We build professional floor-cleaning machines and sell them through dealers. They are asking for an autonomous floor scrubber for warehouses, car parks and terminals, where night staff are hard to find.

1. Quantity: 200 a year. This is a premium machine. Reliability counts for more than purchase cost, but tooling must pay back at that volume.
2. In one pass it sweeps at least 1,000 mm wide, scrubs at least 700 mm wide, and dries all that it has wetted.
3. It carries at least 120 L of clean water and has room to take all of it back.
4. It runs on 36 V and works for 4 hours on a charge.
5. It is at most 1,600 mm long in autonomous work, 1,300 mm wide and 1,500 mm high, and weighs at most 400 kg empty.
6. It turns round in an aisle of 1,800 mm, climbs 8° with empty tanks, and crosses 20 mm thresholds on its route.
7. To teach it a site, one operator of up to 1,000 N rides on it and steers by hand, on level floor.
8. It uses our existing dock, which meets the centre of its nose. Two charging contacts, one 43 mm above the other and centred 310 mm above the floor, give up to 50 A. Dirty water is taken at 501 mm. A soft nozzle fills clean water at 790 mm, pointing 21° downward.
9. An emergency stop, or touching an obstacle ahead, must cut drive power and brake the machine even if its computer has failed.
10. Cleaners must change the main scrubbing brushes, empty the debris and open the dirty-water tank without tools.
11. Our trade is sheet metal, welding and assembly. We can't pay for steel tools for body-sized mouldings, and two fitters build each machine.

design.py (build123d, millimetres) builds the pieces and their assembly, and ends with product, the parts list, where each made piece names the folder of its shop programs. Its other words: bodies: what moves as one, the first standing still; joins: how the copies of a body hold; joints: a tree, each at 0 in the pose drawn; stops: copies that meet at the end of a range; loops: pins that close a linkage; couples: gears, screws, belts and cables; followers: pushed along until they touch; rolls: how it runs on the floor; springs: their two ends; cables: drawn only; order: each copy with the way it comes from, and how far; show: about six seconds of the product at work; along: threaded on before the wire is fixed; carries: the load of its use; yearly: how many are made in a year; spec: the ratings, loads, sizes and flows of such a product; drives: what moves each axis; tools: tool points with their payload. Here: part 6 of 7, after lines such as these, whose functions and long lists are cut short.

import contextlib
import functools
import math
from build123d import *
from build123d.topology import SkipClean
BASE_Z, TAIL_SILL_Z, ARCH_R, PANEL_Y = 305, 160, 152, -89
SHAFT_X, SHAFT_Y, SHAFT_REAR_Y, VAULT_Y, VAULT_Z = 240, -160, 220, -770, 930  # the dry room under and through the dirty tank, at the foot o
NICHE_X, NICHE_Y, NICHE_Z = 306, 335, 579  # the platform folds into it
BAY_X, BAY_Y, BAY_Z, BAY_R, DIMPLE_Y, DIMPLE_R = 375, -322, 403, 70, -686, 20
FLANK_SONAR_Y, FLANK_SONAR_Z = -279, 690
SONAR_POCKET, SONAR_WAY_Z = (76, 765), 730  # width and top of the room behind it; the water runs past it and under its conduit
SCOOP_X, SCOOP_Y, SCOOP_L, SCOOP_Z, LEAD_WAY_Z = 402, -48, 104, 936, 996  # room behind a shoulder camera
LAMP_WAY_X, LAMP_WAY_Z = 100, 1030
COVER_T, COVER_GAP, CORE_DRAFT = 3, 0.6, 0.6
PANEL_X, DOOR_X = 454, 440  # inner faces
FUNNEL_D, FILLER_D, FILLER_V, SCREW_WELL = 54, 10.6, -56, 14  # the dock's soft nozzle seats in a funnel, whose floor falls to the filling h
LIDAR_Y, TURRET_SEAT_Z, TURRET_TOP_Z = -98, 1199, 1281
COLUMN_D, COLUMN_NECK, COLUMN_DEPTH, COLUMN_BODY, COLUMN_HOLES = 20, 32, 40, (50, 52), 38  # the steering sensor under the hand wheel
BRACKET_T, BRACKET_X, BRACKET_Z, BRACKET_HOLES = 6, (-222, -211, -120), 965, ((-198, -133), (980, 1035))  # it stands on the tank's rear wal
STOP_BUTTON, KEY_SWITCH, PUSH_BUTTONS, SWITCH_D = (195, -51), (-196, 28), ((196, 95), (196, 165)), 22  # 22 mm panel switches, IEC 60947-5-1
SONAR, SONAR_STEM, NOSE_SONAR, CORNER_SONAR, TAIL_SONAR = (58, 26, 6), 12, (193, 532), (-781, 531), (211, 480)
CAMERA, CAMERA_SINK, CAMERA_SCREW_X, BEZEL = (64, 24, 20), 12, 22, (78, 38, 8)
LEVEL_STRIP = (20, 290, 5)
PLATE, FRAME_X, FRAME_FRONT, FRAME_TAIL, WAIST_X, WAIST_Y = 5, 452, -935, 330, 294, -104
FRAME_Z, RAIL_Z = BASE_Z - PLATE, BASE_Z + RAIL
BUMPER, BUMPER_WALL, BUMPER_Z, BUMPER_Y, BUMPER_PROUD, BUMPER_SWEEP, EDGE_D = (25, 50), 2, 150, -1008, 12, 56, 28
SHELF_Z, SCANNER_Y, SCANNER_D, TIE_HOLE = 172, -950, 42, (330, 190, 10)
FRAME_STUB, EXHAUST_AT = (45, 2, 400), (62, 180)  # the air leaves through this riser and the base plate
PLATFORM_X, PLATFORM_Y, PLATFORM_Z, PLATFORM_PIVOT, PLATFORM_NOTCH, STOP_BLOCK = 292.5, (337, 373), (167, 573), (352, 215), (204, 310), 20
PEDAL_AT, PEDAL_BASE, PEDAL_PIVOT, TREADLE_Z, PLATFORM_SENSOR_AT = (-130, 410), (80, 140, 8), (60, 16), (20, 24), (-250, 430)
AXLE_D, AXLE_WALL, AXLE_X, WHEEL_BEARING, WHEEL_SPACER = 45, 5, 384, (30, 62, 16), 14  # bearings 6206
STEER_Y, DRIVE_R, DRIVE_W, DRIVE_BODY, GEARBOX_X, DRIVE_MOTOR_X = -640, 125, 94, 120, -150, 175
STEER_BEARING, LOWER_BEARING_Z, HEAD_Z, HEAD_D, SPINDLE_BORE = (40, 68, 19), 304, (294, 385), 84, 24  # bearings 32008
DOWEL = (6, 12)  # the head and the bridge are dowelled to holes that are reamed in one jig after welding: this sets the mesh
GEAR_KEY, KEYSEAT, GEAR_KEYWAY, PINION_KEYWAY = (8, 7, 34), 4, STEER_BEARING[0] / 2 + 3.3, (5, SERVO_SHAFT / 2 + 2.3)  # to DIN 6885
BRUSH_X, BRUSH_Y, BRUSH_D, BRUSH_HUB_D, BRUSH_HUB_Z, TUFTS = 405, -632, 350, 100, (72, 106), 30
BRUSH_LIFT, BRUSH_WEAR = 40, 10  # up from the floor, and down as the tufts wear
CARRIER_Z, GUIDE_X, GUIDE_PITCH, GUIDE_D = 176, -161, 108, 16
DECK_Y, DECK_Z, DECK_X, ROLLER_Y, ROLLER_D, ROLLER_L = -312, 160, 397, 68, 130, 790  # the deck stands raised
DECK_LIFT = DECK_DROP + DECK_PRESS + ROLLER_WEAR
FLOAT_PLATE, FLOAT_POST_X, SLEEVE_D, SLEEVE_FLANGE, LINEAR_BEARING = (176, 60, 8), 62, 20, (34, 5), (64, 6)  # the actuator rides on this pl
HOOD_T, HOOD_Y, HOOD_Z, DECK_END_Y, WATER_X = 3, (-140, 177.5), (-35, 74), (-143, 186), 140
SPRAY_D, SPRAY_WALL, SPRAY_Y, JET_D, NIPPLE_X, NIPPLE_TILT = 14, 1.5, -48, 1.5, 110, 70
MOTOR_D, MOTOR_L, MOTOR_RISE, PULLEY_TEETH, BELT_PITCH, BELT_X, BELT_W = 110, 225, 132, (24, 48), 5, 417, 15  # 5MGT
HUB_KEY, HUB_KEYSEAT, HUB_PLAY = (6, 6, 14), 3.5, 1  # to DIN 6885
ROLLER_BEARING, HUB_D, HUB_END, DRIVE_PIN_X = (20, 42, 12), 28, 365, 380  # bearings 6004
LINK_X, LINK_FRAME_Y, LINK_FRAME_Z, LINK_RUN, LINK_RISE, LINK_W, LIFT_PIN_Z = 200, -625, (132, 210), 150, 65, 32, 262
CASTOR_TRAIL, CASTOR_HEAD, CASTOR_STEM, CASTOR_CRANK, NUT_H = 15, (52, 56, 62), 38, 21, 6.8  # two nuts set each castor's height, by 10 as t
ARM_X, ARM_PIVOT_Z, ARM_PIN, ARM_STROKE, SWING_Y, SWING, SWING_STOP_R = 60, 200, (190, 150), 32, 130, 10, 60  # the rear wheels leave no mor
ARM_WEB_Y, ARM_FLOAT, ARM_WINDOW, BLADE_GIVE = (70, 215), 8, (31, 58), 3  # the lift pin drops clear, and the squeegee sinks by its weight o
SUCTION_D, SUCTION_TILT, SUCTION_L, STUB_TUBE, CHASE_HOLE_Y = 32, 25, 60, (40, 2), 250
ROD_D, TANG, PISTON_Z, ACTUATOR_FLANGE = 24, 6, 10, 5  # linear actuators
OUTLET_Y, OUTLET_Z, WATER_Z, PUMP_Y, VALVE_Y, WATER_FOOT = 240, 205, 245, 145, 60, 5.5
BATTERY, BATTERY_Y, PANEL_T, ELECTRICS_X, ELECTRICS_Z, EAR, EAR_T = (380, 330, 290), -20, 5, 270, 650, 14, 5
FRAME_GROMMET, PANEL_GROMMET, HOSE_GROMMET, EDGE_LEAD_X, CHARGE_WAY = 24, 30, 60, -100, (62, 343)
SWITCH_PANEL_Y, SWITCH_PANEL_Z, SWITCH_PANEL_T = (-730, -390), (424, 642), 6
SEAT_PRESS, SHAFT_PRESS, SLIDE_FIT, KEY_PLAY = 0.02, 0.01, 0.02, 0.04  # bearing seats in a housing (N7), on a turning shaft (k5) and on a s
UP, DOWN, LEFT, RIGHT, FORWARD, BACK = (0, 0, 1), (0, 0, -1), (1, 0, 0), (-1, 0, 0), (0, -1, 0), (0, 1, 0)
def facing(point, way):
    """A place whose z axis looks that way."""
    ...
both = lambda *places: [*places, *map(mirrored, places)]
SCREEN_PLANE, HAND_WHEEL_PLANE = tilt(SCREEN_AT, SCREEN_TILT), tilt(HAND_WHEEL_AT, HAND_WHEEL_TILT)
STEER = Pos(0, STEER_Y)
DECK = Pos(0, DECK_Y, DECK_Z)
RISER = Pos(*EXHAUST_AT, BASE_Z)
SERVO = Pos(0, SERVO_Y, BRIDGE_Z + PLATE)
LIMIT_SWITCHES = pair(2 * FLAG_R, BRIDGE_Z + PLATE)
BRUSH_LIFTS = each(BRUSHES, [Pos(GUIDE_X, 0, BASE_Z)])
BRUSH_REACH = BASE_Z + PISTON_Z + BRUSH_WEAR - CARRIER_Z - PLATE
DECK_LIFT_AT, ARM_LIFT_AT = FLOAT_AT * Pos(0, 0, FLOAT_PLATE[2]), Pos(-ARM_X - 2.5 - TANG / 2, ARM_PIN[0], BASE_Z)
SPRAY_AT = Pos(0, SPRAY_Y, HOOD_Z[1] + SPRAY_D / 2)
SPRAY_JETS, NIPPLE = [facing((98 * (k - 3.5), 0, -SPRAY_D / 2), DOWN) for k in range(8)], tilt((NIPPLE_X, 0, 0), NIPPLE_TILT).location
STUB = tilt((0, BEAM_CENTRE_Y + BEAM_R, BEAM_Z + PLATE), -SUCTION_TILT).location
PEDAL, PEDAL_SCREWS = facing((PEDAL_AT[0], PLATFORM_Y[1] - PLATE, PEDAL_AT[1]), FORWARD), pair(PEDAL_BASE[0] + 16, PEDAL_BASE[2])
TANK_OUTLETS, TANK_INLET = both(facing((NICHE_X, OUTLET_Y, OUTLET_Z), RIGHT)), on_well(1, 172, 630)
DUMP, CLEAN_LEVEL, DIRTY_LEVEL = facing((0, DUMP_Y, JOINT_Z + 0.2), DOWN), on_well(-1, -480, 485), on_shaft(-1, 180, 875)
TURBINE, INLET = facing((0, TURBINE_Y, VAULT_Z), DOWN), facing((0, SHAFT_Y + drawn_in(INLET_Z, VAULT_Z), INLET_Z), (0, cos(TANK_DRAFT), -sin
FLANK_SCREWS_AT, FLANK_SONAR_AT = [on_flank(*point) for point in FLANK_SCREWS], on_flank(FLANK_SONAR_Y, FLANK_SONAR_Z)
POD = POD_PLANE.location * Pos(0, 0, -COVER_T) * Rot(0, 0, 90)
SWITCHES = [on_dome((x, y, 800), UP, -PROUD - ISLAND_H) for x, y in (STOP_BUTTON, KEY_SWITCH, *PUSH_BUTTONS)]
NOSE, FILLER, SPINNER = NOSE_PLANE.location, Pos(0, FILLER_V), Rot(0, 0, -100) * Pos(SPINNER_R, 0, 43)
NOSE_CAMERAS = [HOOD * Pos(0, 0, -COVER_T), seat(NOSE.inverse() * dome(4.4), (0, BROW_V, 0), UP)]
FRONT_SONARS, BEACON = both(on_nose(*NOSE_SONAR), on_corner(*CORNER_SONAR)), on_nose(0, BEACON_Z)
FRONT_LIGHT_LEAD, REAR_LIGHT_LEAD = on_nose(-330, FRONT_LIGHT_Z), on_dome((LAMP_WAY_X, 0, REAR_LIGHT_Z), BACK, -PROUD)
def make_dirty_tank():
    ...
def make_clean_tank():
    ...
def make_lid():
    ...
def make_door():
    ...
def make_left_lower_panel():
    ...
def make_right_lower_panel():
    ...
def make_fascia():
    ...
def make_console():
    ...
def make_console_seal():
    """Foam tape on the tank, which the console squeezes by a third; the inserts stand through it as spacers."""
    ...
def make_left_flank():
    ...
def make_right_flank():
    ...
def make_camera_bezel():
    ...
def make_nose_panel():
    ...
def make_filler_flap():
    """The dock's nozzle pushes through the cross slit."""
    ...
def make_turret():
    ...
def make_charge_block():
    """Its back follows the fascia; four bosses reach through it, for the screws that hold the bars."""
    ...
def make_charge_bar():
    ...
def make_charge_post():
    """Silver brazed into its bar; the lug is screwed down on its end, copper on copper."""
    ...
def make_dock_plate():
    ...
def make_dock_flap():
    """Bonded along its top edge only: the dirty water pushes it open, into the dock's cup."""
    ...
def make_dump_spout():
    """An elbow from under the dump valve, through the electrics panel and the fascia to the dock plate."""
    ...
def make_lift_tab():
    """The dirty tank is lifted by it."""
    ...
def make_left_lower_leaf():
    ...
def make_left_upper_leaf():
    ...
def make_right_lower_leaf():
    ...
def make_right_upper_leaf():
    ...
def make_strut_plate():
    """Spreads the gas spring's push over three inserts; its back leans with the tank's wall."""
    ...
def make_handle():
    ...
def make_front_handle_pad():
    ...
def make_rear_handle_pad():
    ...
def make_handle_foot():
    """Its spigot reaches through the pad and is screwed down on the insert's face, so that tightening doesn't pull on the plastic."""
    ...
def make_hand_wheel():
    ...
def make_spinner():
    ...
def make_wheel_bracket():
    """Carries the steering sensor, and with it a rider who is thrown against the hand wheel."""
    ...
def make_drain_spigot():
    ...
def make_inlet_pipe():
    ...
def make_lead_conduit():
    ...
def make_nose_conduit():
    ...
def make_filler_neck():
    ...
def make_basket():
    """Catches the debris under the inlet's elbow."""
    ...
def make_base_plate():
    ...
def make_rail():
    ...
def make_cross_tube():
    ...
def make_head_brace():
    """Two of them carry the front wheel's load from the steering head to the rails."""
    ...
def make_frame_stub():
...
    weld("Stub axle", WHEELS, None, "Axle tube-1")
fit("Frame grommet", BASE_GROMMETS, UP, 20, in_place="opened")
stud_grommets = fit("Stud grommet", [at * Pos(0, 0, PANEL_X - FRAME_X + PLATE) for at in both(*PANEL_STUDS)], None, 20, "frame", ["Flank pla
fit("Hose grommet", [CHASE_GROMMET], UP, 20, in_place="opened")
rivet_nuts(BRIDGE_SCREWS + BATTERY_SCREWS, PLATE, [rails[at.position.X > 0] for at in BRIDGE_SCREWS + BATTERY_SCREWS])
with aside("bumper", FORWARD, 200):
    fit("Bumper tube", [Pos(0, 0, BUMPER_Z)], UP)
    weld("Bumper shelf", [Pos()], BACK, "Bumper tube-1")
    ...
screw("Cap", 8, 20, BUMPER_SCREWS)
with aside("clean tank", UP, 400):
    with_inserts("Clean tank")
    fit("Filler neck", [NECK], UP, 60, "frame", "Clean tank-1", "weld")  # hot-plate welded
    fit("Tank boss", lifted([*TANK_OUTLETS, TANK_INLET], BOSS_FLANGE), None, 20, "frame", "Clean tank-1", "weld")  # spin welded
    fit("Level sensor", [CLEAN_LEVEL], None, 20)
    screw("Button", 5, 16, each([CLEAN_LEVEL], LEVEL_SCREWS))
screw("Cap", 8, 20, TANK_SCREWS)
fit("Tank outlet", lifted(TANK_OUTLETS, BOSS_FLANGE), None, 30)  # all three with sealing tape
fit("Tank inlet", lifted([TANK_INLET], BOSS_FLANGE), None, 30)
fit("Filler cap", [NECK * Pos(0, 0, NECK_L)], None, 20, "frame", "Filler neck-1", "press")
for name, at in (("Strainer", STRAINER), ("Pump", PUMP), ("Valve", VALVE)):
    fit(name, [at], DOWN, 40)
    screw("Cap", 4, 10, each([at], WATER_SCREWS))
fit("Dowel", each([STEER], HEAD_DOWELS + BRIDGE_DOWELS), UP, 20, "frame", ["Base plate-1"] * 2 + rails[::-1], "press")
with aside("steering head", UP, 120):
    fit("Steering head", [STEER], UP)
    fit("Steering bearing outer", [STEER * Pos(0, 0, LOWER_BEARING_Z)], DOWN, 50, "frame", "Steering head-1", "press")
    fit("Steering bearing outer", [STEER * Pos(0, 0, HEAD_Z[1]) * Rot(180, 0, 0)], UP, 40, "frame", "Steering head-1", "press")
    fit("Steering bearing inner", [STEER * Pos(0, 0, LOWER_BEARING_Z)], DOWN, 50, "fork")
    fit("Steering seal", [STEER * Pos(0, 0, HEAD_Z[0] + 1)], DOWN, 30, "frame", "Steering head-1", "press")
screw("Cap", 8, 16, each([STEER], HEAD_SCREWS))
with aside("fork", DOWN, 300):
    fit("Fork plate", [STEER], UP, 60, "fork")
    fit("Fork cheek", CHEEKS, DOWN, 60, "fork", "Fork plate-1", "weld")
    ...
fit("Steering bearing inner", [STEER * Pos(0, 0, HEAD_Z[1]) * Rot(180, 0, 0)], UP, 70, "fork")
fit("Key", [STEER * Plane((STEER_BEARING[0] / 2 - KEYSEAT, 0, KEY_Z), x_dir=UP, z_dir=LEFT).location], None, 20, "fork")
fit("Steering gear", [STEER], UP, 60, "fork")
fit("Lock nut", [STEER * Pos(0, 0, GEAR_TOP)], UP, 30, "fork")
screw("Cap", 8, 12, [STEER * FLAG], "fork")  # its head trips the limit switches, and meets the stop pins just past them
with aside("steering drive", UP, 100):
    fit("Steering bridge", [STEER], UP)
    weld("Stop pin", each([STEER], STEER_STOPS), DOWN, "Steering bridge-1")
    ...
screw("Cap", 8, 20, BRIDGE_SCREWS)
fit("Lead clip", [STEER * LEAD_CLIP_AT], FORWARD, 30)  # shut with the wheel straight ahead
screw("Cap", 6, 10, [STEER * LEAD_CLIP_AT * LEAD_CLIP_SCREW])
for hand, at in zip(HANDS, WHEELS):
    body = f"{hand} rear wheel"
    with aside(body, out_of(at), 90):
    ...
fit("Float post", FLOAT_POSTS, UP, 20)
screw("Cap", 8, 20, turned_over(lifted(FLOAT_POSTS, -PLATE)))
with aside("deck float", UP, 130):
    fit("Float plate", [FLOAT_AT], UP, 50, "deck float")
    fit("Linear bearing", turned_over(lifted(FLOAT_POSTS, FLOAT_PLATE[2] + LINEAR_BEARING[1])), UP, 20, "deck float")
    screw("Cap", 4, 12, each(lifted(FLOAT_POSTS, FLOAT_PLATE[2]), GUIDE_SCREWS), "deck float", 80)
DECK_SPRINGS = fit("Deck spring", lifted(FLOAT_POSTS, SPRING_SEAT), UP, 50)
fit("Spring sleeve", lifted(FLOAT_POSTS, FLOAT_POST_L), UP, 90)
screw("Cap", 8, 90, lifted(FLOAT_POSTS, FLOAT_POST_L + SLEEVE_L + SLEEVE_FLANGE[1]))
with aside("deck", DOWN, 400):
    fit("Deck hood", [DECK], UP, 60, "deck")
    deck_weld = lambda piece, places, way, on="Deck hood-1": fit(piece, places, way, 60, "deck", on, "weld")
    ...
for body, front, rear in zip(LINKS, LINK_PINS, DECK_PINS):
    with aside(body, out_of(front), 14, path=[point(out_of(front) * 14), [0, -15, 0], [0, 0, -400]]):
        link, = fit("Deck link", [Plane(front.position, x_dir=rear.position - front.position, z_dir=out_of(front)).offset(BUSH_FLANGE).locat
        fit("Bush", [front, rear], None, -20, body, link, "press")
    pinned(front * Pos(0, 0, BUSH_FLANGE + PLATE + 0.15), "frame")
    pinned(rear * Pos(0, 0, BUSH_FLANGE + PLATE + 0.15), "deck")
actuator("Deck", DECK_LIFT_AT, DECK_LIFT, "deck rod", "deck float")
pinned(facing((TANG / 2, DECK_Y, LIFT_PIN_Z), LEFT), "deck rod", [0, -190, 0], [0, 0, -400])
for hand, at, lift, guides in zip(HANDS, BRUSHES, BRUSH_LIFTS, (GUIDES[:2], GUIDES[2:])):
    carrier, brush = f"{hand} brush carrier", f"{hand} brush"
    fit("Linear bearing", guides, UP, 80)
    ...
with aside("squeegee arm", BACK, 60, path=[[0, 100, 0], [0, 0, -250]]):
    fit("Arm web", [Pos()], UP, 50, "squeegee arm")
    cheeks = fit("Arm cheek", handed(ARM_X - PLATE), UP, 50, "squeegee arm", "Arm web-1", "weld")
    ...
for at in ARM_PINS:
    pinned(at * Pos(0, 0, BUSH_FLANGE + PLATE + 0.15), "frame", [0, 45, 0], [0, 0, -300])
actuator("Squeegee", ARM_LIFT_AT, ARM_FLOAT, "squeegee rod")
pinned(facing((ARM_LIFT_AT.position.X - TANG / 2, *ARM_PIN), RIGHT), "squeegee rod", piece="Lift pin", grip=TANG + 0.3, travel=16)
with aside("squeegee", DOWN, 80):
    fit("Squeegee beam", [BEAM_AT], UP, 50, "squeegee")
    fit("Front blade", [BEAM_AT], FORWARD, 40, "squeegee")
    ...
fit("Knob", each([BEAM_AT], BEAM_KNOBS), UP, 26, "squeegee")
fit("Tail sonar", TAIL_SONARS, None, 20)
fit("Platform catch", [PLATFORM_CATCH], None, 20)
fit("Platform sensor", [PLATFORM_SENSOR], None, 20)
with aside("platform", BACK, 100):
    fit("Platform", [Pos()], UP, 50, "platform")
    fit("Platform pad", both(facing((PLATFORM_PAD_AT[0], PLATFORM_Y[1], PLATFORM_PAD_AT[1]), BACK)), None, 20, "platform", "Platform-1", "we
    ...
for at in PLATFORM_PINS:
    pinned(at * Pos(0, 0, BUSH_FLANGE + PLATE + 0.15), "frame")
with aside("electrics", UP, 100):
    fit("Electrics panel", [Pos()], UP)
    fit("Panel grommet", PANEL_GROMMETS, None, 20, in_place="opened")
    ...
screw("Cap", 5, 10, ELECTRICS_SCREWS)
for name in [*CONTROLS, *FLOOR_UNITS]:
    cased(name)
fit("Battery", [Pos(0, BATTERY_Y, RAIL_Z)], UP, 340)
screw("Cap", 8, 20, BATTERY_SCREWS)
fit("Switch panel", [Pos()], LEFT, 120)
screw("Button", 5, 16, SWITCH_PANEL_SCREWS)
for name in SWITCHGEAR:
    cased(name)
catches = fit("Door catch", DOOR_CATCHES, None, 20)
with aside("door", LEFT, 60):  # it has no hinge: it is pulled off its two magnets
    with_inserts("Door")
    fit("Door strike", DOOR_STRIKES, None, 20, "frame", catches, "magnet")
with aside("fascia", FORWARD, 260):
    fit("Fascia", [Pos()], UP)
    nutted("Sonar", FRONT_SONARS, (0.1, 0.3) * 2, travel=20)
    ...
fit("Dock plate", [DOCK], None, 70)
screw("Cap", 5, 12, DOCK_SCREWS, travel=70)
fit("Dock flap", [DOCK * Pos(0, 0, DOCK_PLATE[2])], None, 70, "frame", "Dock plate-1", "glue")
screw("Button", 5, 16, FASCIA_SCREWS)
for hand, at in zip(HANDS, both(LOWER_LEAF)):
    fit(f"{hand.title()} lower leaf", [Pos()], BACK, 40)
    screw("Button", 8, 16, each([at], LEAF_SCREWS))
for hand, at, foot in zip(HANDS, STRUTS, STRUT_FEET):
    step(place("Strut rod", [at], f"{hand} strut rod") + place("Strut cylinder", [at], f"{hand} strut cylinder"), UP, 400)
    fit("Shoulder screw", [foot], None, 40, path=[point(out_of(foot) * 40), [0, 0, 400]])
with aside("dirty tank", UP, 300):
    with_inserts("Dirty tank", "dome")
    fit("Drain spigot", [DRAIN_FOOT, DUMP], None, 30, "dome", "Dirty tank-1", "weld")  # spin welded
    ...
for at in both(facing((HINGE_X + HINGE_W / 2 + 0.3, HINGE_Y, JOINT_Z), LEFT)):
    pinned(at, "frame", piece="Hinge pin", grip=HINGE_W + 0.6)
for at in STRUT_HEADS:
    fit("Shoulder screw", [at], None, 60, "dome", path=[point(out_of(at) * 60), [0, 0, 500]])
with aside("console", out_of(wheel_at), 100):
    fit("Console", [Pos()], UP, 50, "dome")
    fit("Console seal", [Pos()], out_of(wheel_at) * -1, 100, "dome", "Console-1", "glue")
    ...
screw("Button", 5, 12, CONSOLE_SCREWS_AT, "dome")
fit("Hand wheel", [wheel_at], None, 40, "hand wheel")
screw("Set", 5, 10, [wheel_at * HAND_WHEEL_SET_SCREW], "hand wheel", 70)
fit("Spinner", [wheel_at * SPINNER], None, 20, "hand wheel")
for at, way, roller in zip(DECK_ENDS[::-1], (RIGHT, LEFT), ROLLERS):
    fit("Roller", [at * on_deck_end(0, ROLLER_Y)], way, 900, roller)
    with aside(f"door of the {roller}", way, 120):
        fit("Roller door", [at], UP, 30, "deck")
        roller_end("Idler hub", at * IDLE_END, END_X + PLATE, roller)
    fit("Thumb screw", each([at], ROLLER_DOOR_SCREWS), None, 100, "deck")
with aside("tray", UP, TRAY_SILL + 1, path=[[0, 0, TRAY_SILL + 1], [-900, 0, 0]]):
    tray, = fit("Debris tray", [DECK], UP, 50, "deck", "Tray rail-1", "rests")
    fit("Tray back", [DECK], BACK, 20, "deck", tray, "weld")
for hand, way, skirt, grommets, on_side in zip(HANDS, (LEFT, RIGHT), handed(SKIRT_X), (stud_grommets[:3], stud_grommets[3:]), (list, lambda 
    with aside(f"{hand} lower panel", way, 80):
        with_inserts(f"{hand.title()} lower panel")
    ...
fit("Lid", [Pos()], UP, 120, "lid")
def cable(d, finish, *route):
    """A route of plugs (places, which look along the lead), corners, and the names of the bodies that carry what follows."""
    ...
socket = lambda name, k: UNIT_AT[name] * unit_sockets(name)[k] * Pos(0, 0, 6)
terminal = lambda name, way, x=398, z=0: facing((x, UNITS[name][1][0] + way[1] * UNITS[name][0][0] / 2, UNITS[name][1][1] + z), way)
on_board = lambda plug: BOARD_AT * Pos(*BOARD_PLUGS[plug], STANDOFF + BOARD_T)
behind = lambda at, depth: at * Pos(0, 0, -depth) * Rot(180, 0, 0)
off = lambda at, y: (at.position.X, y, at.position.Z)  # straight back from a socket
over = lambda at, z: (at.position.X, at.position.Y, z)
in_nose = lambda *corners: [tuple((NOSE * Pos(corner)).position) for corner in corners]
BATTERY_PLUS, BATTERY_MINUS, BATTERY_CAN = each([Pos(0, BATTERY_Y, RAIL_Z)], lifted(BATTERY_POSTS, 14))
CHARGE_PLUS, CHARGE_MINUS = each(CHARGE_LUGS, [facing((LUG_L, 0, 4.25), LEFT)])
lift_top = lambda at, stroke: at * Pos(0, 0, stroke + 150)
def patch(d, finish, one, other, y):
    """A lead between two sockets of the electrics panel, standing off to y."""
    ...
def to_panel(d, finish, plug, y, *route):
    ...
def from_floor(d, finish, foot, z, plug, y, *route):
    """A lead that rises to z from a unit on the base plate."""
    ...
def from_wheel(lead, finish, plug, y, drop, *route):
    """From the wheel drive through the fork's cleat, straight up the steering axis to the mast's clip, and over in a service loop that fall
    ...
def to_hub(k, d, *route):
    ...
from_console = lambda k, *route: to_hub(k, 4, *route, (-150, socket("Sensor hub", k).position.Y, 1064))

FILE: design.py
# Rails. 36 V, fused 150 A: battery, fuse block, isolator, main and second contactor in series, branch fuses (35 mm2). Each drive has its own
#   fuse and its own pair of single cores, the minus from the minus bar: traction 125 A (35 mm2), brushes 100 A (25 mm2), lifts 50 A (10 mm2),
#   steering 25 A (4 mm2). CAN runs from the computer through the four drives in a lead of its own.
#   24 V, 15 A: the converter, fed through the 20 A fuse and the isolator's second pole (4 mm2), for the computer, modem, safety relay,
#   power board and sensor hub. Charging, 50 A: bars, posts, lugs, charge contactor, 63 A fuse (16 mm2), and back by the minus bar.
# Traction drive: wheel motor (100 A peak) and its encoder. Steering drive: servo with encoder, two limit switches.
#   The wheel's motor, encoder and brake leads are torsion-rated robot cable. They lie untied between the fork's cleat and the mast's clip, and twist there.
# Brush drive: two roller motors and the turbine (30 A each). Lift drive: four actuators and two side brush motors (8 A each).
# Power board: pump, valve, front light and the charge contactor's coil. Computer: 2D lidar, six sonars, beacon, clean level, battery CAN.
# Sensor hub, on one trunk past the hinge: 3D lidar, four cameras, two sonars, screen, hand wheel, key, two buttons, dirty level, dump valve and rear light.
# Safety relay, each input on its own two-channel lead: stop button, safety edge, platform sensor and pedal. It holds both contactors in and watches
#   their mirror contacts, and the brake's coil is fed through it. The stop or the edge drops all three, and the brake falls in by its spring;
#   so does a platform that is down while its pedal is let go. The pedal also sets the speed. The computer only reads the relay: it drives
#   by itself only with the platform folded, and on a stop has the board stop the pump and shut the valve.
# What crosses to the dirty tank is held at its two ends and hangs in a bow or a loop, which the tank draws out as it opens: the filling hose is
#   1350 long and spans 1180 with the tank open, the suction hose 1060 above the base plate and spans 990, the exhaust hose 780 and spans 690.
#   The filling hose's first bend is heat-formed, and clocked under its band clamp: it turns the hose to the right, past the lead mast.
CABLES = [
    # 36 V
    cable(11, "red", BATTERY_PLUS, (185, -300, 620), (185, -735, 620), (290, -795, 620), (398, -795, 606), terminal("Fuse block", FORWARD)),
    cable(11, "red", terminal("Fuse block", BACK).position, terminal("Isolator", FORWARD, z=16).position),
    cable(11, "red", terminal("Isolator", BACK, z=16), (398, -425, 606), (398, -425, 464), terminal("Main contactor", BACK).position),
    cable(11, "red", terminal("Main contactor", FORWARD).position, terminal("Second contactor", BACK).position),
    cable(11, "red", terminal("Second contactor", FORWARD), (398, -750, 464), over(socket("Branch fuses", 4), 464), socket("Branch fuses", 4).position),
    cable(11, "black", BATTERY_MINUS, (170, -330, 480), (170, -690, 480), (190, -750, 440), over(socket("Minus bar", 6), 380), socket("Minus bar", 6).position),
    from_floor(11, "red", socket("Branch fuses", 0), 385, socket("Traction drive", 7), -808),
    from_floor(11, "black", socket("Minus bar", 4), 365, socket("Traction drive", 6), -808),
    from_floor(10, "red", socket("Branch fuses", 2), 500, socket("Brush drive", 6), -808),
    from_floor(10, "black", socket("Minus bar", 2), 500, socket("Brush drive", 5), -822),
    from_floor(7, "red", socket("Branch fuses", 1), 470, socket("Lift drive", 7), -764, (200, -764, 550), (0, -764, 550)),
    from_floor(7, "black", socket("Minus bar", 1), 480, socket("Lift drive", 6), -774, (100, -774, 538), (0, -774, 538)),
    from_floor(6, "red", socket("Branch fuses", 3), 520, socket("Steering drive", 6), -840),
    from_floor(6, "black", socket("Minus bar", 5), 400, socket("Steering drive", 5), -850, (270, -850, 420)),
    # Charging
    cable(8, "red", CHARGE_PLUS.position, (CHARGE_WAY[0], *tuple(CHARGE_PLUS.position)[1:]), (CHARGE_WAY[0], -925, CHARGE_WAY[1]), (CHARGE_WAY[0], -840, 350), (120, -770, 400), (330, -768, 470), (410, -768, 528), terminal("Charge contactor", FORWARD, 410)),
    cable(8, "red", terminal("Charge contactor", BACK, 410), terminal("Fuse block", BACK, 410)),
    cable(8, "black", CHARGE_MINUS.position, (-CHARGE_WAY[0], *tuple(CHARGE_MINUS.position)[1:]), (-CHARGE_WAY[0], -968, CHARGE_WAY[1]), (-CHARGE_WAY[0], -840, CHARGE_WAY[1]), (60, -822, 385), over(socket("Minus bar", 0), 385), socket("Minus bar", 0).position),
    # 24 V and signals
    cable(6, "red", terminal("Fuse block", BACK, 388, -12).position, terminal("Isolator", FORWARD, 388, 4).position),
    cable(6, "red", terminal("Isolator", FORWARD, 424, -18), (424, -792, 572), (290, -792, 572), (100, -764, 492), (-100, -790, 400), over(socket("Converter", 5), 385), socket("Converter", 5).position),
    cable(6, "black", socket("Minus bar", 3).position, over(socket("Minus bar", 3), 372), (160, -780, 372), (-120, -780, 372), over(socket("Converter", 4), 372), socket("Converter", 4).position),
    from_floor(6, "black", socket("Converter", 3), 385, on_board("supply"), -850, (-120, -850, 385)),
    from_floor(6, "black", socket("Converter", 2), 400, socket("Computer", 13), -838),
    from_floor(4, "black", socket("Converter", 1), 400, socket("Safety relay", 2), -838, (-275, -838, 420)),
    cable(4, "black", socket("Converter", 0), socket("Modem", 2)),
    from_floor(4, "grey", socket("Modem", 0), 430, socket("Computer", 0), -846),
    patch(5, "grey", socket("Computer", 14), socket("Traction drive", 0), -840),
    patch(5, "grey", socket("Traction drive", 3), socket("Steering drive", 0), -838),
    cable(5, "grey", socket("Steering drive", 1).position, off(socket("Steering drive", 1), -855), (194, -855, 635), (128, -855, 635), off(socket("Brush drive", 4), -855), socket("Brush drive", 4).position),
    to_panel(5, "grey", socket("Lift drive", 8), -776, socket("Brush drive", 0).position, off(socket("Brush drive", 0), -776)),
    patch(4, "grey", socket("Computer", 11), on_board("computer"), -850),
    to_panel(5, "grey", socket("Computer", 10), -790, BATTERY_CAN, (-170, -330, 500), (-170, -740, 500)),
    to_panel(4, "black", on_board("coil"), -830, terminal("Charge contactor", FORWARD, 390, -14), (390, -765, 514), (330, -765, 514), (100, -750, 440)),
    # The stop circuit
    patch(4, "grey", socket("Computer", 5), socket("Safety relay", 0), -846),
    to_panel(6, "yellow", socket("Safety relay", 5), -748, "dome", behind(SWITCHES[0], 42), (140, 100, 820), (140, 198, 720), "frame", (140, 210, 490), (246, 210, 490), (246, 210, 556), (246, -420, 556), (215, -520, 630), (215, -700, 630), (-100, -748, 630)),
    to_panel(4, "black", socket("Safety relay", 1), -822, facing((EDGE_LEAD_X, BUMPER_Y - 2, BUMPER_Z - 4 - EDGE_D / 2), DOWN), (EDGE_LEAD_X, SCANNER_Y, 117), (EDGE_LEAD_X, SCANNER_Y, 226), (-64, -874, 250), (-64, -874, 325), (-76, -830, 350), (-76, -812, 520)),
    to_panel(6, "yellow", socket("Safety relay", 3), -790, "platform", PEDAL * facing((0, -PEDAL_BASE[1] / 2, 7), FORWARD), (PEDAL_AT[0], 361, 228), "frame", (-160, 290, 228), (-210, 204, 250), (-210, 204, 385), (-250, 170, 420), (-250, -420, 420), (-196, -520, 420), (-196, -740, 455)),
    to_panel(4, "yellow", socket("Safety relay", 4), -800, facing((PLATFORM_SENSOR_AT[0], NICHE_Y + 14, PLATFORM_SENSOR_AT[1] - 9), DOWN).position, (PLATFORM_SENSOR_AT[0], NICHE_Y + 14, 284), (-221, 204, 284), (-221, 204, 380), (-262, 170, 410), (-262, -420, 410), (-212, -520, 410), (-212, -740, 460)),
    to_panel(5, "black", socket("Safety relay", 6), -756, terminal("Main contactor", FORWARD, 424, 14), (424, -560, 498), (424, -772, 498), (290, -772, 526), (100, -750, 526), (-100, -750, 526)),
    to_panel(5, "black", socket("Safety relay", 7), -764, terminal("Second contactor", FORWARD, 420, 14), (420, -778, 478), (290, -778, 518), (100, -757, 518), (-100, -757, 518)),
    to_panel(4, "black", socket("Safety relay", 8), -812, socket("Traction drive", 4).position, off(socket("Traction drive", 4), -830), (60, -812, 462), (-90, -812, 462)),
    from_wheel("brake", "black", socket("Safety relay", 9), -780, (50, -20, 480), (-60, -735, 480)),
    # Motors and actuators
    from_wheel("motor", "orange", socket("Traction drive", 1), -790, (117, 0, 440)),
    from_wheel("encoder", "black", socket("Traction drive", 2), -780, (138, 20, 440)),
    to_panel(8, "orange", socket("Steering drive", 2), -780, SERVO * facing((0, -44, 172), FORWARD), (-56, STEER_Y, 615), (0, -690, 615)),
    *[to_panel(4, "black", socket("Steering drive", 3 + k), -795 + 6 * k, STEER * at * Pos(0, 0, 36), (at.position.X, STEER_Y, 560), (150, -740, 560 + 6 * k)) for k, at in enumerate(LIMIT_SWITCHES)],
    *[to_panel(8, "orange", socket("Brush drive", 1 + k), -745, "deck", facing((way * 195, DECK_Y, DECK_Z + MOTOR_RISE + MOTOR_D / 2), UP).position, (way * 195, DECK_Y, 560), "frame", (way * 195, -420, 560), (way * 195, -420, 445), (way * 195, -560, 445), (way * 195, -690, 575))
      for k, way in enumerate((-1, 1))],
    to_panel(8, "orange", socket("Brush drive", 3), -760, "dome", TURBINE * facing((0, -45, 140), FORWARD), (120, -380, 790), (120, 110, 790), (120, 200, 720), "frame", (120, 220, 470), (256, 220, 470), (256, 205, 540), (256, -420, 540), (205, -520, 585), (205, -700, 585)),
    *[to_panel(5, "black", socket("Lift drive", 5 * k), -740, f"{hand} brush carrier", facing((way * 285, BRUSH_Y + 12 * way - 29, 142), FORWARD).position, (way * 285, -790, 142), "frame", (way * 240, -790, 240), (way * 240, -735, 240), (way * 240, -735, 570))
      for k, (hand, way) in enumerate((("right", -1), ("left", 1)))],
    *[to_panel(5, "black", socket("Lift drive", 4 - 3 * k), -730, lift_top(at, BRUSH_LIFT + BRUSH_WEAR).position, (at.position.X, BRUSH_Y, 610)) for k, at in enumerate(BRUSH_LIFTS)],
    to_panel(5, "black", socket("Lift drive", 3), -760, "deck float", lift_top(DECK_LIFT_AT, DECK_LIFT).position, (0, DECK_Y, 630), "frame", (-60, -380, 560), (-60, -460, 640), (-60, -680, 640)),
    to_panel(5, "black", socket("Lift drive", 2), -750, lift_top(ARM_LIFT_AT, ARM_STROKE + ARM_FLOAT).position, (ARM_LIFT_AT.position.X, ARM_PIN[0], 520), (-130, 160, 520), (-130, 160, 645), (-75, -680, 645)),
    to_panel(5, "black", on_board("pump"), -800, facing((210, PUMP_Y + 31, FRAME_Z - 54), BACK).position, (210, 204, FRAME_Z - 54), (210, 204, 390), (256, 170, 420), (256, -420, 420), (180, -520, 420), (180, -740, 420), (60, -790, 420)),
    to_panel(4, "black", on_board("valve"), -792, facing((WATER_X + 60, VALVE_Y, FRAME_Z - 50), LEFT).position, (221, VALVE_Y, FRAME_Z - 50), (221, 95, 287), (221, 204, 287), (221, 204, 380), (262, 170, 410), (262, -420, 410), (186, -520, 410), (186, -740, 410), (60, -780, 410)),
    # Sensors and lights
    *[to_panel(4, "grey", socket("Computer", 9 - 6 * k), -782, facing((way * TAIL_SONAR[0], NICHE_Y + 14, TAIL_SONAR[1] - 11), DOWN).position, (way * TAIL_SONAR[0], NICHE_Y + 14, 284), (way * 214, 211, 284), (way * 214, 211, 400), (way * 256, 170, 432), (way * 256, -420, 432), (way * 204, -520, 432), (way * 204, -740, 470))
      for k, way in enumerate((1, -1))],
    *[to_panel(4, "grey", socket("Computer", 8 - 2 * k), -770 - 60 * k, behind(at, SONAR_STEM).position, (math.copysign(NOSE_SONAR[0] - 5, at.position.X), -944, NOSE_SONAR[1]), (math.copysign(NOSE_SONAR[0] - 2, at.position.X), -770 - 60 * k, NOSE_SONAR[1])) for k, at in enumerate(FRONT_SONARS[::2])],
    *[to_panel(4, "grey", socket("Computer", 7 - 3 * k), -775, behind(at, SONAR_STEM), (math.copysign(330, at.position.X), -790, 538)) for k, at in enumerate(FRONT_SONARS[1::2])],
    to_panel(4, "grey", socket("Computer", 12), -824, behind(BEACON, SONAR_STEM), (4 - CHARGE_WAY[0], -960, CHARGE_WAY[1] + 8), (4 - CHARGE_WAY[0], -824, CHARGE_WAY[1] + 8)),
    to_panel(4, "grey", socket("Computer", 2), -796, CLEAN_LEVEL * Pos(0, -100, LEVEL_STRIP[2]), (-210, -560, 385), (-210, -700, 400)),
    cable(4, "grey", facing((0, SCANNER_Y + SCANNER_D / 2, 194), BACK), (-56, -874, 240), (-56, -874, 312), (-140, -860, 335), (-150, -830, 362), over(socket("Modem", 1), 375), socket("Modem", 1).position),
    to_panel(4, "black", on_board("light"), -834, behind(FRONT_LIGHT_LEAD, 0), (-300, -834, 548), (-90, -834, 548), (-60, -834, 450)),
    # In the dirty tank
    to_panel(12, "grey", socket("Computer", 1), -770, "dome", socket("Sensor hub", 14).position, (-140, socket("Sensor hub", 14).position.Y, 897), (-140, 120, 800), (-195, 190, 700), "frame", (-183, 205, 470), (-263, 205, 470), (-263, 205, 580), (-263, -420, 580), (-216, -520, 520), (-216, -700, 520)),
    from_console(3, behind(Pos(0, LIDAR_Y, TURRET_TOP_Z), 14).position, (0, LIDAR_Y, 1110)),
    from_console(10, behind(SCREEN_PLANE.location, 14)),
    to_hub(13, 4, behind(HAND_WHEEL_PLANE.location, COLUMN_DEPTH + BRACKET_T + COLUMN_BODY[1])),
    *[from_console(k, behind(at, 42)) for k, at in zip((7, 9, 11), SWITCHES[1:])],
    to_hub(12, 3, behind(REAR_LIGHT_LEAD, 0), (LAMP_WAY_X, 200, 1046), (60, 170, 1085), (-150, socket("Sensor hub", 12).position.Y, 1085)),
    cable(4, "black", "dome", DIRTY_LEVEL * Pos(0, 100, LEVEL_STRIP[2]), (-176, 140, 950), socket("Sensor hub", 15)),
    to_hub(6, 4, DUMP * facing((-26, 53, 38), RIGHT), (-41, -865, 654), (-41, -740, 654), (-110, -640, 780), (-110, -200, 840)),
    *[to_hub(5 - k, 4, behind(at, CAMERA_SINK + CAMERA[2]), (way * 408, SCOOP_Y + 4, LEAD_WAY_Z), (way * 200, SCOOP_Y, LEAD_WAY_Z), *([(60, -20, 995)] if way > 0 else [])) for k, (way, at) in enumerate(zip((1, -1), both(POD)))],
    *[to_hub(2 + 6 * k, 4, behind(at, SONAR_STEM), (way * 430, FLANK_SONAR_Y, SONAR_WAY_Z), (way * 170, FLANK_SONAR_Y, SONAR_WAY_Z), (-150, -150, 820)) for k, (way, at) in enumerate(zip((1, -1), both(FLANK_SONAR_AT)))],
    *[to_hub(k, 4, behind(NOSE * at, CAMERA_SINK + CAMERA[2]), *in_nose((way * 8, 50, 10), (way * 8, -20, 10), (way * 8, -20, -185)), (-124 - 6 * k, -640, 800), (-124 - 6 * k, -200, 860)) for k, (way, at) in enumerate(zip((1, -1), NOSE_CAMERAS))],
    # Hoses: clean water from both legs of the tank to the spray bar; the dock's filling hose, which falls all the way; suction; exhaust.
    # Each is drawn up to its tail; it goes over it, under a band clamp
    *[cable(14, "clear", (at * Pos(0, 0, 26)).position, (WATER_X + way * 43, OUTLET_Y, OUTLET_Z)) for way, at in zip((1, -1), TANK_OUTLETS)],
    cable(14, "clear", (WATER_X, OUTLET_Y - 43, WATER_Z), (WATER_X, PUMP_Y + 43, WATER_Z)),
    cable(14, "clear", (WATER_X, PUMP_Y - 43, WATER_Z), (WATER_X, VALVE_Y + 33, WATER_Z)),
    cable(14, "clear", (WATER_X, VALVE_Y - 33, WATER_Z), (WATER_X, -50, WATER_Z), (30, -140, 280), "deck", (NIPPLE_X, -225, 284), DECK * SPRAY_AT * NIPPLE * Pos(0, 0, 36)),
    cable(21, "clear", "dome", behind(NOSE * FILLER, 24), *in_nose((0, FILLER_V, -205)), (-140, -645, 685), (-195, -420, 678), "frame", (100, 40, 664), (130, 172, 648), TANK_INLET * Pos(0, 0, 26)),
    cable(44, "dark grey", "squeegee", (STUB * Pos(0, 0, SUCTION_L)).position, (STUB * Pos(0, 0, 190)).position, "frame", (0, CHASE_HOLE_Y, 310), (0, 212, 520), (-145, 175, 740), "dome", (-145, 175, 1045), (0, -50, 1036), (INLET * Pos(0, 0, 27)).position),
    cable(52, "dark grey", "dome", (TURBINE * Pos(48, -120, 40)).position, (48, -130, VAULT_Z - 40), "frame", (*EXHAUST_AT, 1090), (RISER * Pos(0, 0, FRAME_STUB[2])).position)]

if __name__ == "__main__":
    copies = lambda name, piece: [at * piece for at in AT[name]]
    assembly = Compound(children=[
        *copies("Base plate", make_base_plate()),  # Base plate
        *copies("Rail", make_rail()),  # Rail
        *copies("Head brace", make_head_brace()),  # Head brace
        *copies("Cross tube", make_cross_tube()),  # Cross tube
        *copies("Arm lug", make_arm_lug()),  # Arm lug
        *copies("Rear hanger", make_rear_hanger()),  # Rear hanger
        *copies("Stop block", make_stop_block()),  # Stop block
        *copies("Flank plate", make_flank_plate()),  # Flank plate
        *copies("Front plate", make_front_plate()),  # Front plate
        *copies("Corner plate", make_corner_plate()),  # Corner plate
        *copies("Link hanger", make_link_hanger()),  # Link hanger
        *copies("Strut lug", make_strut_lug()),  # Strut lug
        *copies("Frame stub", make_frame_stub()),  # Frame stub
        *copies("Tail hood", make_tail_hood()),  # Tail hood
        *copies("Fascia post", make_fascia_post()),  # Fascia post
        *copies("Axle tube", make_axle_tube()),  # Axle tube
        *copies("Stub axle", make_stub_axle()),  # Stub axle
        *copies("Frame grommet", make_grommet(FRAME_GROMMET, PLATE)),  # Frame grommet
        *copies("Stud grommet", make_stud_grommet()),  # Stud grommet
        *copies("Hose grommet", make_grommet(HOSE_GROMMET, PLATE)),  # Hose grommet
        *copies("Rivet nut", make_rivet_nut()),  # Rivet nut
        *copies("Bumper tube", make_bumper_tube()),  # Bumper tube
        *copies("Bumper shelf", make_bumper_shelf()),  # Bumper shelf
        *copies("Safety edge", make_safety_edge()),  # Safety edge
        *copies("Scanner", make_scanner()),  # Scanner
        *copies("Cap screw M4x8", make_cap_screw(4, 8)),  # Cap screw M4x8
        *copies("Cap screw M8x20", make_cap_screw(8, 20)),  # Cap screw M8x20
        *copies("Clean tank", make_clean_tank()),  # Clean tank
        *copies("Weld boss M5", make_weld_boss(5)),  # Weld boss M5
        *copies("Weld boss M8", make_weld_boss(8)),  # Weld boss M8
        *copies("Insert M5", make_insert(5)),  # Insert M5
        *copies("Insert M8", make_insert(8)),  # Insert M8
        *copies("Filler neck", make_filler_neck()),  # Filler neck
        *copies("Tank boss", make_tank_boss()),  # Tank boss
        *copies("Level sensor", make_level_sensor()),  # Level sensor
        *copies("Button screw M5x16", make_button_screw(5, 16)),  # Button screw M5x16
        *copies("Tank outlet", make_tank_connector(10)),  # Tank outlet
        *copies("Tank inlet", make_tank_connector(16)),  # Tank inlet
        *copies("Filler cap", make_filler_cap()),  # Filler cap
        *copies("Left lower panel", make_left_lower_panel()),  # Left lower panel
        *copies("Ball stud", make_ball_stud()),  # Ball stud
        *copies("Skirt bar", make_skirt_bar()),  # Skirt bar
        *copies("Cap screw M5x12", make_cap_screw(5, 12)),  # Cap screw M5x12
        *copies("Skirt", make_skirt()),  # Skirt
        *copies("Right lower panel", make_right_lower_panel()),  # Right lower panel
        *copies("Strainer", make_strainer()),  # Strainer
        *copies("Cap screw M4x10", make_cap_screw(4, 10)),  # Cap screw M4x10
        *copies("Pump", make_pump()),  # Pump
        *copies("Valve", make_valve()),  # Valve
        *copies("Dowel", make_dowel(DOWEL[0] + SHAFT_PRESS, DOWEL[1])),  # Dowel
        *copies("Steering head", make_steering_head()),  # Steering head
        *copies("Steering bearing outer", make_taper_race(outer=True)),  # Steering bearing outer
        *copies("Steering bearing inner", make_taper_race(outer=False)),  # Steering bearing inner
        *copies("Steering seal", make_ring(50, STEER_BEARING[1], 8)),  # Steering seal
        *copies("Cap screw M8x16", make_cap_screw(8, 16)),  # Cap screw M8x16
        *copies("Fork plate", make_fork_plate()),  # Fork plate
        *copies("Fork cheek", make_fork_cheek()),  # Fork cheek
        *copies("Spindle", make_spindle()),  # Spindle
        *copies("Lead cleat", make_lead_cleat()),  # Lead cleat
        *copies("Cap screw M4x30", make_cap_screw(4, 30)),  # Cap screw M4x30
        *copies("Traction gearbox", make_traction_gearbox()),  # Traction gearbox
        *copies("Traction motor", make_traction_motor()),  # Traction motor
        *copies("Drive wheel", make_drive_wheel()),  # Drive wheel
        *copies("Cap screw M10x25", make_cap_screw(10, 25)),  # Cap screw M10x25
        *copies("Key", make_key(*GEAR_KEY)),  # Key
        *copies("Steering gear", make_steering_gear()),  # Steering gear
        *copies("Lock nut", make_lock_nut()),  # Lock nut
        *copies("Cap screw M8x12", make_cap_screw(8, 12)),  # Cap screw M8x12
        *copies("Steering bridge", make_steering_bridge()),  # Steering bridge
        *copies("Stop pin", make_stop_pin()),  # Stop pin
        *copies("Lead mast", make_lead_mast()),  # Lead mast
        *copies("Lead clip", make_lead_clip()),  # Lead clip
        *copies("Cap screw M6x10", make_cap_screw(6, 10)),  # Cap screw M6x10
        *copies("Steering servo", make_steering_servo()),  # Steering servo
        *copies("Servo shaft", make_servo_shaft()),  # Servo shaft
        *copies("Cap screw M6x16", make_cap_screw(6, 16)),  # Cap screw M6x16
        *copies("Steering pinion", make_steering_pinion()),  # Steering pinion
        *copies("Set screw M5x8", make_set_screw(5, 8)),  # Set screw M5x8
        *copies("Limit switch", make_limit_switch()),  # Limit switch
        *copies("Rear wheel", make_rear_wheel()),  # Rear wheel
        *copies("Wheel bearing inner", make_race(WHEEL_BEARING, outer=False)),  # Wheel bearing inner
        *copies("Wheel bearing outer", make_race(WHEEL_BEARING, outer=True)),  # Wheel bearing outer
        *copies("Wheel spacer", make_wheel_spacer()),  # Wheel spacer
        *copies("Axle washer", make_ring(21, 37, 3)),  # Axle washer
        *copies("Axle nut", make_nut(20, 30, 10)),  # Axle nut
        *copies("Wheel cover", make_wheel_cover()),  # Wheel cover
        *copies("Wheel cap", make_wheel_cap()),  # Wheel cap
        *copies("Float post", make_float_post()),  # Float post
        *copies("Float plate", make_float_plate()),  # Float plate
        *copies("Deck spring", make_deck_spring()),  # Deck spring
        *copies("Spring sleeve", make_spring_sleeve()),  # Spring sleeve
        *copies("Cap screw M8x90", make_cap_screw(8, 90)),  # Cap screw M8x90
        *copies("Deck hood", make_deck_hood()),  # Deck hood
        *copies("Tray rail", make_tray_rail()),  # Tray rail
        *copies("Spray bar", make_spray_bar()),  # Spray bar
        *copies("Spray nipple", make_spray_nipple()),  # Spray nipple
        *copies("Deck lug", make_deck_lug()),  # Deck lug
        *copies("Lift rib", make_lift_rib()),  # Lift rib
        *copies("Deck end", make_deck_end()),  # Deck end
        *copies("Right deck end", make_right_deck_end()),  # Right deck end
        *copies("Roller", make_roller()),  # Roller
        *copies("Roller door", make_roller_door()),  # Roller door
        *copies("Thumb screw", make_thumb_screw()),  # Thumb screw
        *copies("Cap screw M5x10", make_cap_screw(5, 10)),  # Cap screw M5x10
        *copies("Drive hub", make_drive_hub()),  # Drive hub
        *copies("Drive pin", make_dowel(6, 40)),  # Drive pin
        *copies("Roller bearing inner", make_race(ROLLER_BEARING, outer=False)),  # Roller bearing inner
        *copies("Roller bearing outer", make_race(ROLLER_BEARING, outer=True)),  # Roller bearing outer
        *copies("Bearing housing", make_bearing_housing()),  # Bearing housing
        *copies("Idler hub", make_idler_hub()),  # Idler hub
        *copies("Roller motor", make_roller_motor()),  # Roller motor
        *copies("Motor shaft", make_motor_shaft()),  # Motor shaft
        *copies("Hub key", make_key(*HUB_KEY)),  # Hub key
        *copies("Small pulley", make_pulley(PULLEY_TEETH[0])),  # Small pulley
        *copies("Set screw M5x6", make_set_screw(5, 6)),  # Set screw M5x6
        *copies("Large pulley", make_pulley(PULLEY_TEETH[1])),  # Large pulley
        *copies("Belt", make_belt()),  # Belt
        *copies("Belt cover", make_belt_cover()),  # Belt cover
        *copies("Button screw M4x6", make_button_screw(4, 6)),  # Button screw M4x6
        *copies("Debris tray", make_debris_tray()),  # Debris tray
        *copies("Tray back", make_tray_back()),  # Tray back
        *copies("Knob", make_knob(22)),  # Knob
        *copies("Deck link", make_deck_link()),  # Deck link
        *copies("Bush", make_bush()),  # Bush
        *copies("Pivot pin", make_pivot_pin()),  # Pivot pin
        *copies("Clip", make_clip()),  # Clip
        *copies("Deck actuator", make_actuator(DECK_LIFT, FLOAT_PLATE[2])),  # Deck actuator
        *copies("Deck actuator rod", make_actuator_rod(DECK_LIFT_AT.position.Z + PISTON_Z + DECK_LIFT - LIFT_PIN_Z, eye=28)),  # Deck actuator rod
        *copies("Linear bearing", make_linear_bearing()),  # Linear bearing
        *copies("Brush actuator", make_actuator(BRUSH_LIFT + BRUSH_WEAR, BASE_Z - CARRIER_Z - PLATE - BRUSH_LIFT)),  # Brush actuator
        *copies("Brush actuator rod", make_actuator_rod(BRUSH_REACH)),  # Brush actuator rod
        *copies("Brush carrier", make_brush_carrier()),  # Brush carrier
        *copies("Brush gearmotor", make_brush_gearmotor()),  # Brush gearmotor
        *copies("Brush shaft", make_brush_shaft()),  # Brush shaft
        *copies("Guide rod", make_guide_rod()),  # Guide rod
        *copies("Side brush", make_side_brush()),  # Side brush
        *copies("Arm web", make_arm_web()),  # Arm web
        *copies("Arm cheek", make_arm_cheek()),  # Arm cheek
        *copies("Swing plate", make_swing_plate()),  # Swing plate
        *copies("Suction stub", make_suction_stub()),  # Suction stub
        *copies("Squeegee actuator", make_actuator(ARM_STROKE + ARM_FLOAT, 48)),  # Squeegee actuator
        *copies("Squeegee actuator rod", make_actuator_rod(BASE_Z + PISTON_Z + ARM_FLOAT - ARM_PIN[1], eye=70)),  # Squeegee actuator rod
        *copies("Lift pin", make_lift_pin()),  # Lift pin
        *copies("Squeegee beam", make_squeegee_beam()),  # Squeegee beam
        *copies("Front blade", make_front_blade()),  # Front blade
        *copies("Front band", make_front_band()),  # Front band
        *copies("Rear blade", make_rear_blade()),  # Rear blade
        *copies("Rear band", make_rear_band()),  # Rear band
        *copies("Band latch", make_band_latch()),  # Band latch
        *copies("End flap", make_end_flap()),  # End flap
        *copies("Button screw M5x12", make_button_screw(5, 12)),  # Button screw M5x12
        *copies("Guard sleeve", make_guard_sleeve()),  # Guard sleeve
        *copies("Guard roller", make_guard_roller()),  # Guard roller
        *copies("Long knob", make_knob(36)),  # Long knob
        *copies("Castor arm", make_castor_arm()),  # Castor arm
        *copies("Cap screw M6x20", make_cap_screw(6, 20)),  # Cap screw M6x20
        *copies("Castor stem", make_castor_stem()),  # Castor stem
        *copies("Castor fork", make_castor_fork()),  # Castor fork
        *copies("Castor wheel", make_castor_wheel()),  # Castor wheel
        *copies("Castor nut", make_nut(8, 13, NUT_H)),  # Castor nut
        *copies("Tail sonar", make_stud_post(22, 32)),  # Tail sonar
        *copies("Platform catch", make_stud_post(32, PLATFORM_Y[1] - PLATE - NICHE_Y)),  # Platform catch
        *copies("Platform sensor", make_stud_post(18, PLATFORM_Y[1] - PLATE - NICHE_Y - 5)),  # Platform sensor
        *copies("Platform", make_platform()),  # Platform
        *copies("Platform mat", make_platform_mat()),  # Platform mat
        *copies("Platform pad", make_platform_pad()),  # Platform pad
        *copies("Pedal", make_pedal()),  # Pedal
        *copies("Pedal treadle", make_pedal_treadle()),  # Pedal treadle
        *copies("Electrics panel", make_electrics_panel()),  # Electrics panel
        *copies("Panel grommet", make_grommet(PANEL_GROMMET, PANEL_T)),  # Panel grommet
        *copies("Standoff", make_standoff()),  # Standoff
        *copies("Power board", make_power_board()),  # Power board
        *copies("Dump spout", make_dump_spout()),  # Dump spout
        *copies("Dump cuff", make_dump_cuff()),  # Dump cuff
        *copies("Cap screw M3x6", make_cap_screw(3, 6)),  # Cap screw M3x6
        *copies("Computer", make_unit("Computer")),  # Computer
        *copies("Traction drive", make_unit("Traction drive")),  # Traction drive
        *copies("Steering drive", make_unit("Steering drive")),  # Steering drive
        *copies("Brush drive", make_unit("Brush drive")),  # Brush drive
        *copies("Lift drive", make_unit("Lift drive")),  # Lift drive
        *copies("Converter", make_unit("Converter")),  # Converter
        *copies("Safety relay", make_unit("Safety relay")),  # Safety relay
        *copies("Modem", make_unit("Modem")),  # Modem
        *copies("Branch fuses", make_unit("Branch fuses")),  # Branch fuses
        *copies("Minus bar", make_unit("Minus bar")),  # Minus bar
        *copies("Battery", make_battery()),  # Battery
        *copies("Switch panel", make_switch_panel()),  # Switch panel
        *copies("Fuse block", make_unit("Fuse block")),  # Fuse block
        *copies("Isolator", make_unit("Isolator")),  # Isolator
        *copies("Main contactor", make_unit("Main contactor")),  # Main contactor
        *copies("Second contactor", make_unit("Second contactor")),  # Second contactor
        *copies("Charge contactor", make_unit("Charge contactor")),  # Charge contactor
        *copies("Door catch", make_stud_post(20, DOOR_X - BAY_X - SWITCH_PANEL_T - 4, 5)),  # Door catch
        *copies("Door", make_door()),  # Door
        *copies("Door strike", make_stud_post(24, 4)),  # Door strike
        *copies("Fascia", make_fascia()),  # Fascia
        *copies("Sonar", make_sonar()),  # Sonar
        *copies("Switch nut", make_nut(SWITCH_D, 25, 3)),  # Switch nut
        *copies("Beacon", make_beacon()),  # Beacon
        *copies("Front light", make_front_light()),  # Front light
        *copies("Charge block", make_charge_block()),  # Charge block

        *copies("Charge bar", make_charge_bar()),  # Charge bar
        *copies("Charge post", make_charge_post()),  # Charge post
        *copies("Cable lug", make_cable_lug()),  # Cable lug
        *copies("Cap screw M4x12", make_cap_screw(4, 12)),  # Cap screw M4x12
        *copies("Dock plate", make_dock_plate()),  # Dock plate
        *copies("Dock flap", make_dock_flap()),  # Dock flap
        *copies("Left lower leaf", make_left_lower_leaf()),  # Left lower leaf
        *copies("Button screw M8x16", make_button_screw(8, 16)),  # Button screw M8x16
        *copies("Right lower leaf", make_right_lower_leaf()),  # Right lower leaf
        *copies("Strut rod", make_strut_rod()),  # Strut rod
        *copies("Strut cylinder", make_strut_cylinder()),  # Strut cylinder
        *copies("Shoulder screw", make_shoulder_screw()),  # Shoulder screw
        *copies("Dirty tank", make_dirty_tank()),  # Dirty tank
        *copies("Drain spigot", make_drain_spigot()),  # Drain spigot
        *copies("Inlet pipe", make_inlet_pipe()),  # Inlet pipe
        *copies("Inlet elbow", make_inlet_elbow()),  # Inlet elbow
        *copies("Lead conduit", make_lead_conduit()),  # Lead conduit
        *copies("Nose conduit", make_nose_conduit()),  # Nose conduit
        *copies("Turbine", make_turbine()),  # Turbine
        *copies("Cap screw M5x16", make_cap_screw(5, 16)),  # Cap screw M5x16
        *copies("Float valve", make_float_valve()),  # Float valve
        *copies("Float ball", make_float_ball()),  # Float ball
        *copies("Strut plate", make_strut_plate()),  # Strut plate
        *copies("Basket", make_basket()),  # Basket
        *copies("Hatch seal", make_hatch_seal()),  # Hatch seal
        *copies("Sensor hub", make_unit("Sensor hub")),  # Sensor hub
        *copies("Lift tab", make_lift_tab()),  # Lift tab
        *copies("Wheel bracket", make_wheel_bracket()),  # Wheel bracket
        *copies("Dump valve", make_dump_valve()),  # Dump valve
        *copies("Hose clip", make_hose_clip()),  # Hose clip
        *copies("Drain hose", make_drain_hose()),  # Drain hose
        *copies("Nose panel", make_nose_panel()),  # Nose panel
        *copies("Camera bezel", make_camera_bezel()),  # Camera bezel
        *copies("Camera", make_camera()),  # Camera
        *copies("Cap screw M3x8", make_cap_screw(3, 8)),  # Cap screw M3x8
        *copies("Filler flap", make_filler_flap()),  # Filler flap
        *copies("Left flank", make_left_flank()),  # Left flank
        *copies("Flank sonar", make_sonar()),  # Flank sonar
        *copies("Right flank", make_right_flank()),  # Right flank
        *copies("Front handle pad", make_front_handle_pad()),  # Front handle pad
        *copies("Rear handle pad", make_rear_handle_pad()),  # Rear handle pad
        *copies("Handle foot", make_handle_foot()),  # Handle foot
        *copies("Handle", make_handle()),  # Handle
        *copies("Left upper leaf", make_left_upper_leaf()),  # Left upper leaf
        *copies("Right upper leaf", make_right_upper_leaf()),  # Right upper leaf
        *copies("Hinge pin", make_hinge_pin()),  # Hinge pin
        *copies("Console seal", make_console_seal()),  # Console seal
        *copies("Console", make_console()),  # Console
        *copies("Column grommet", make_grommet(COLUMN_NECK + 4, COVER_T)),  # Column grommet
        *copies("Turret", make_turret()),  # Turret
        *copies("Lidar", make_lidar()),  # Lidar
        *copies("Lidar cap", make_lidar_cap()),  # Lidar cap
        *copies("Turret screw", make_tapping_screw()),  # Turret screw
        *copies("Screen", make_screen()),  # Screen
        *copies("Button screw M4x8", make_button_screw(4, 8)),  # Button screw M4x8
        *copies("Stop button", make_stop_button()),  # Stop button
        *copies("Key switch", make_key_switch()),  # Key switch
        *copies("Push button", make_push_button()),  # Push button
        *copies("Encoder", make_encoder()),  # Encoder
        *copies("Encoder shaft", make_encoder_shaft()),  # Encoder shaft
        *copies("Hand wheel", make_hand_wheel()),  # Hand wheel
        *copies("Set screw M5x10", make_set_screw(5, 10)),  # Set screw M5x10
        *copies("Spinner", make_spinner()),  # Spinner
        *copies("Rear light", make_rear_light()),  # Rear light
        *copies("Lid", make_lid()),  # Lid
    ])
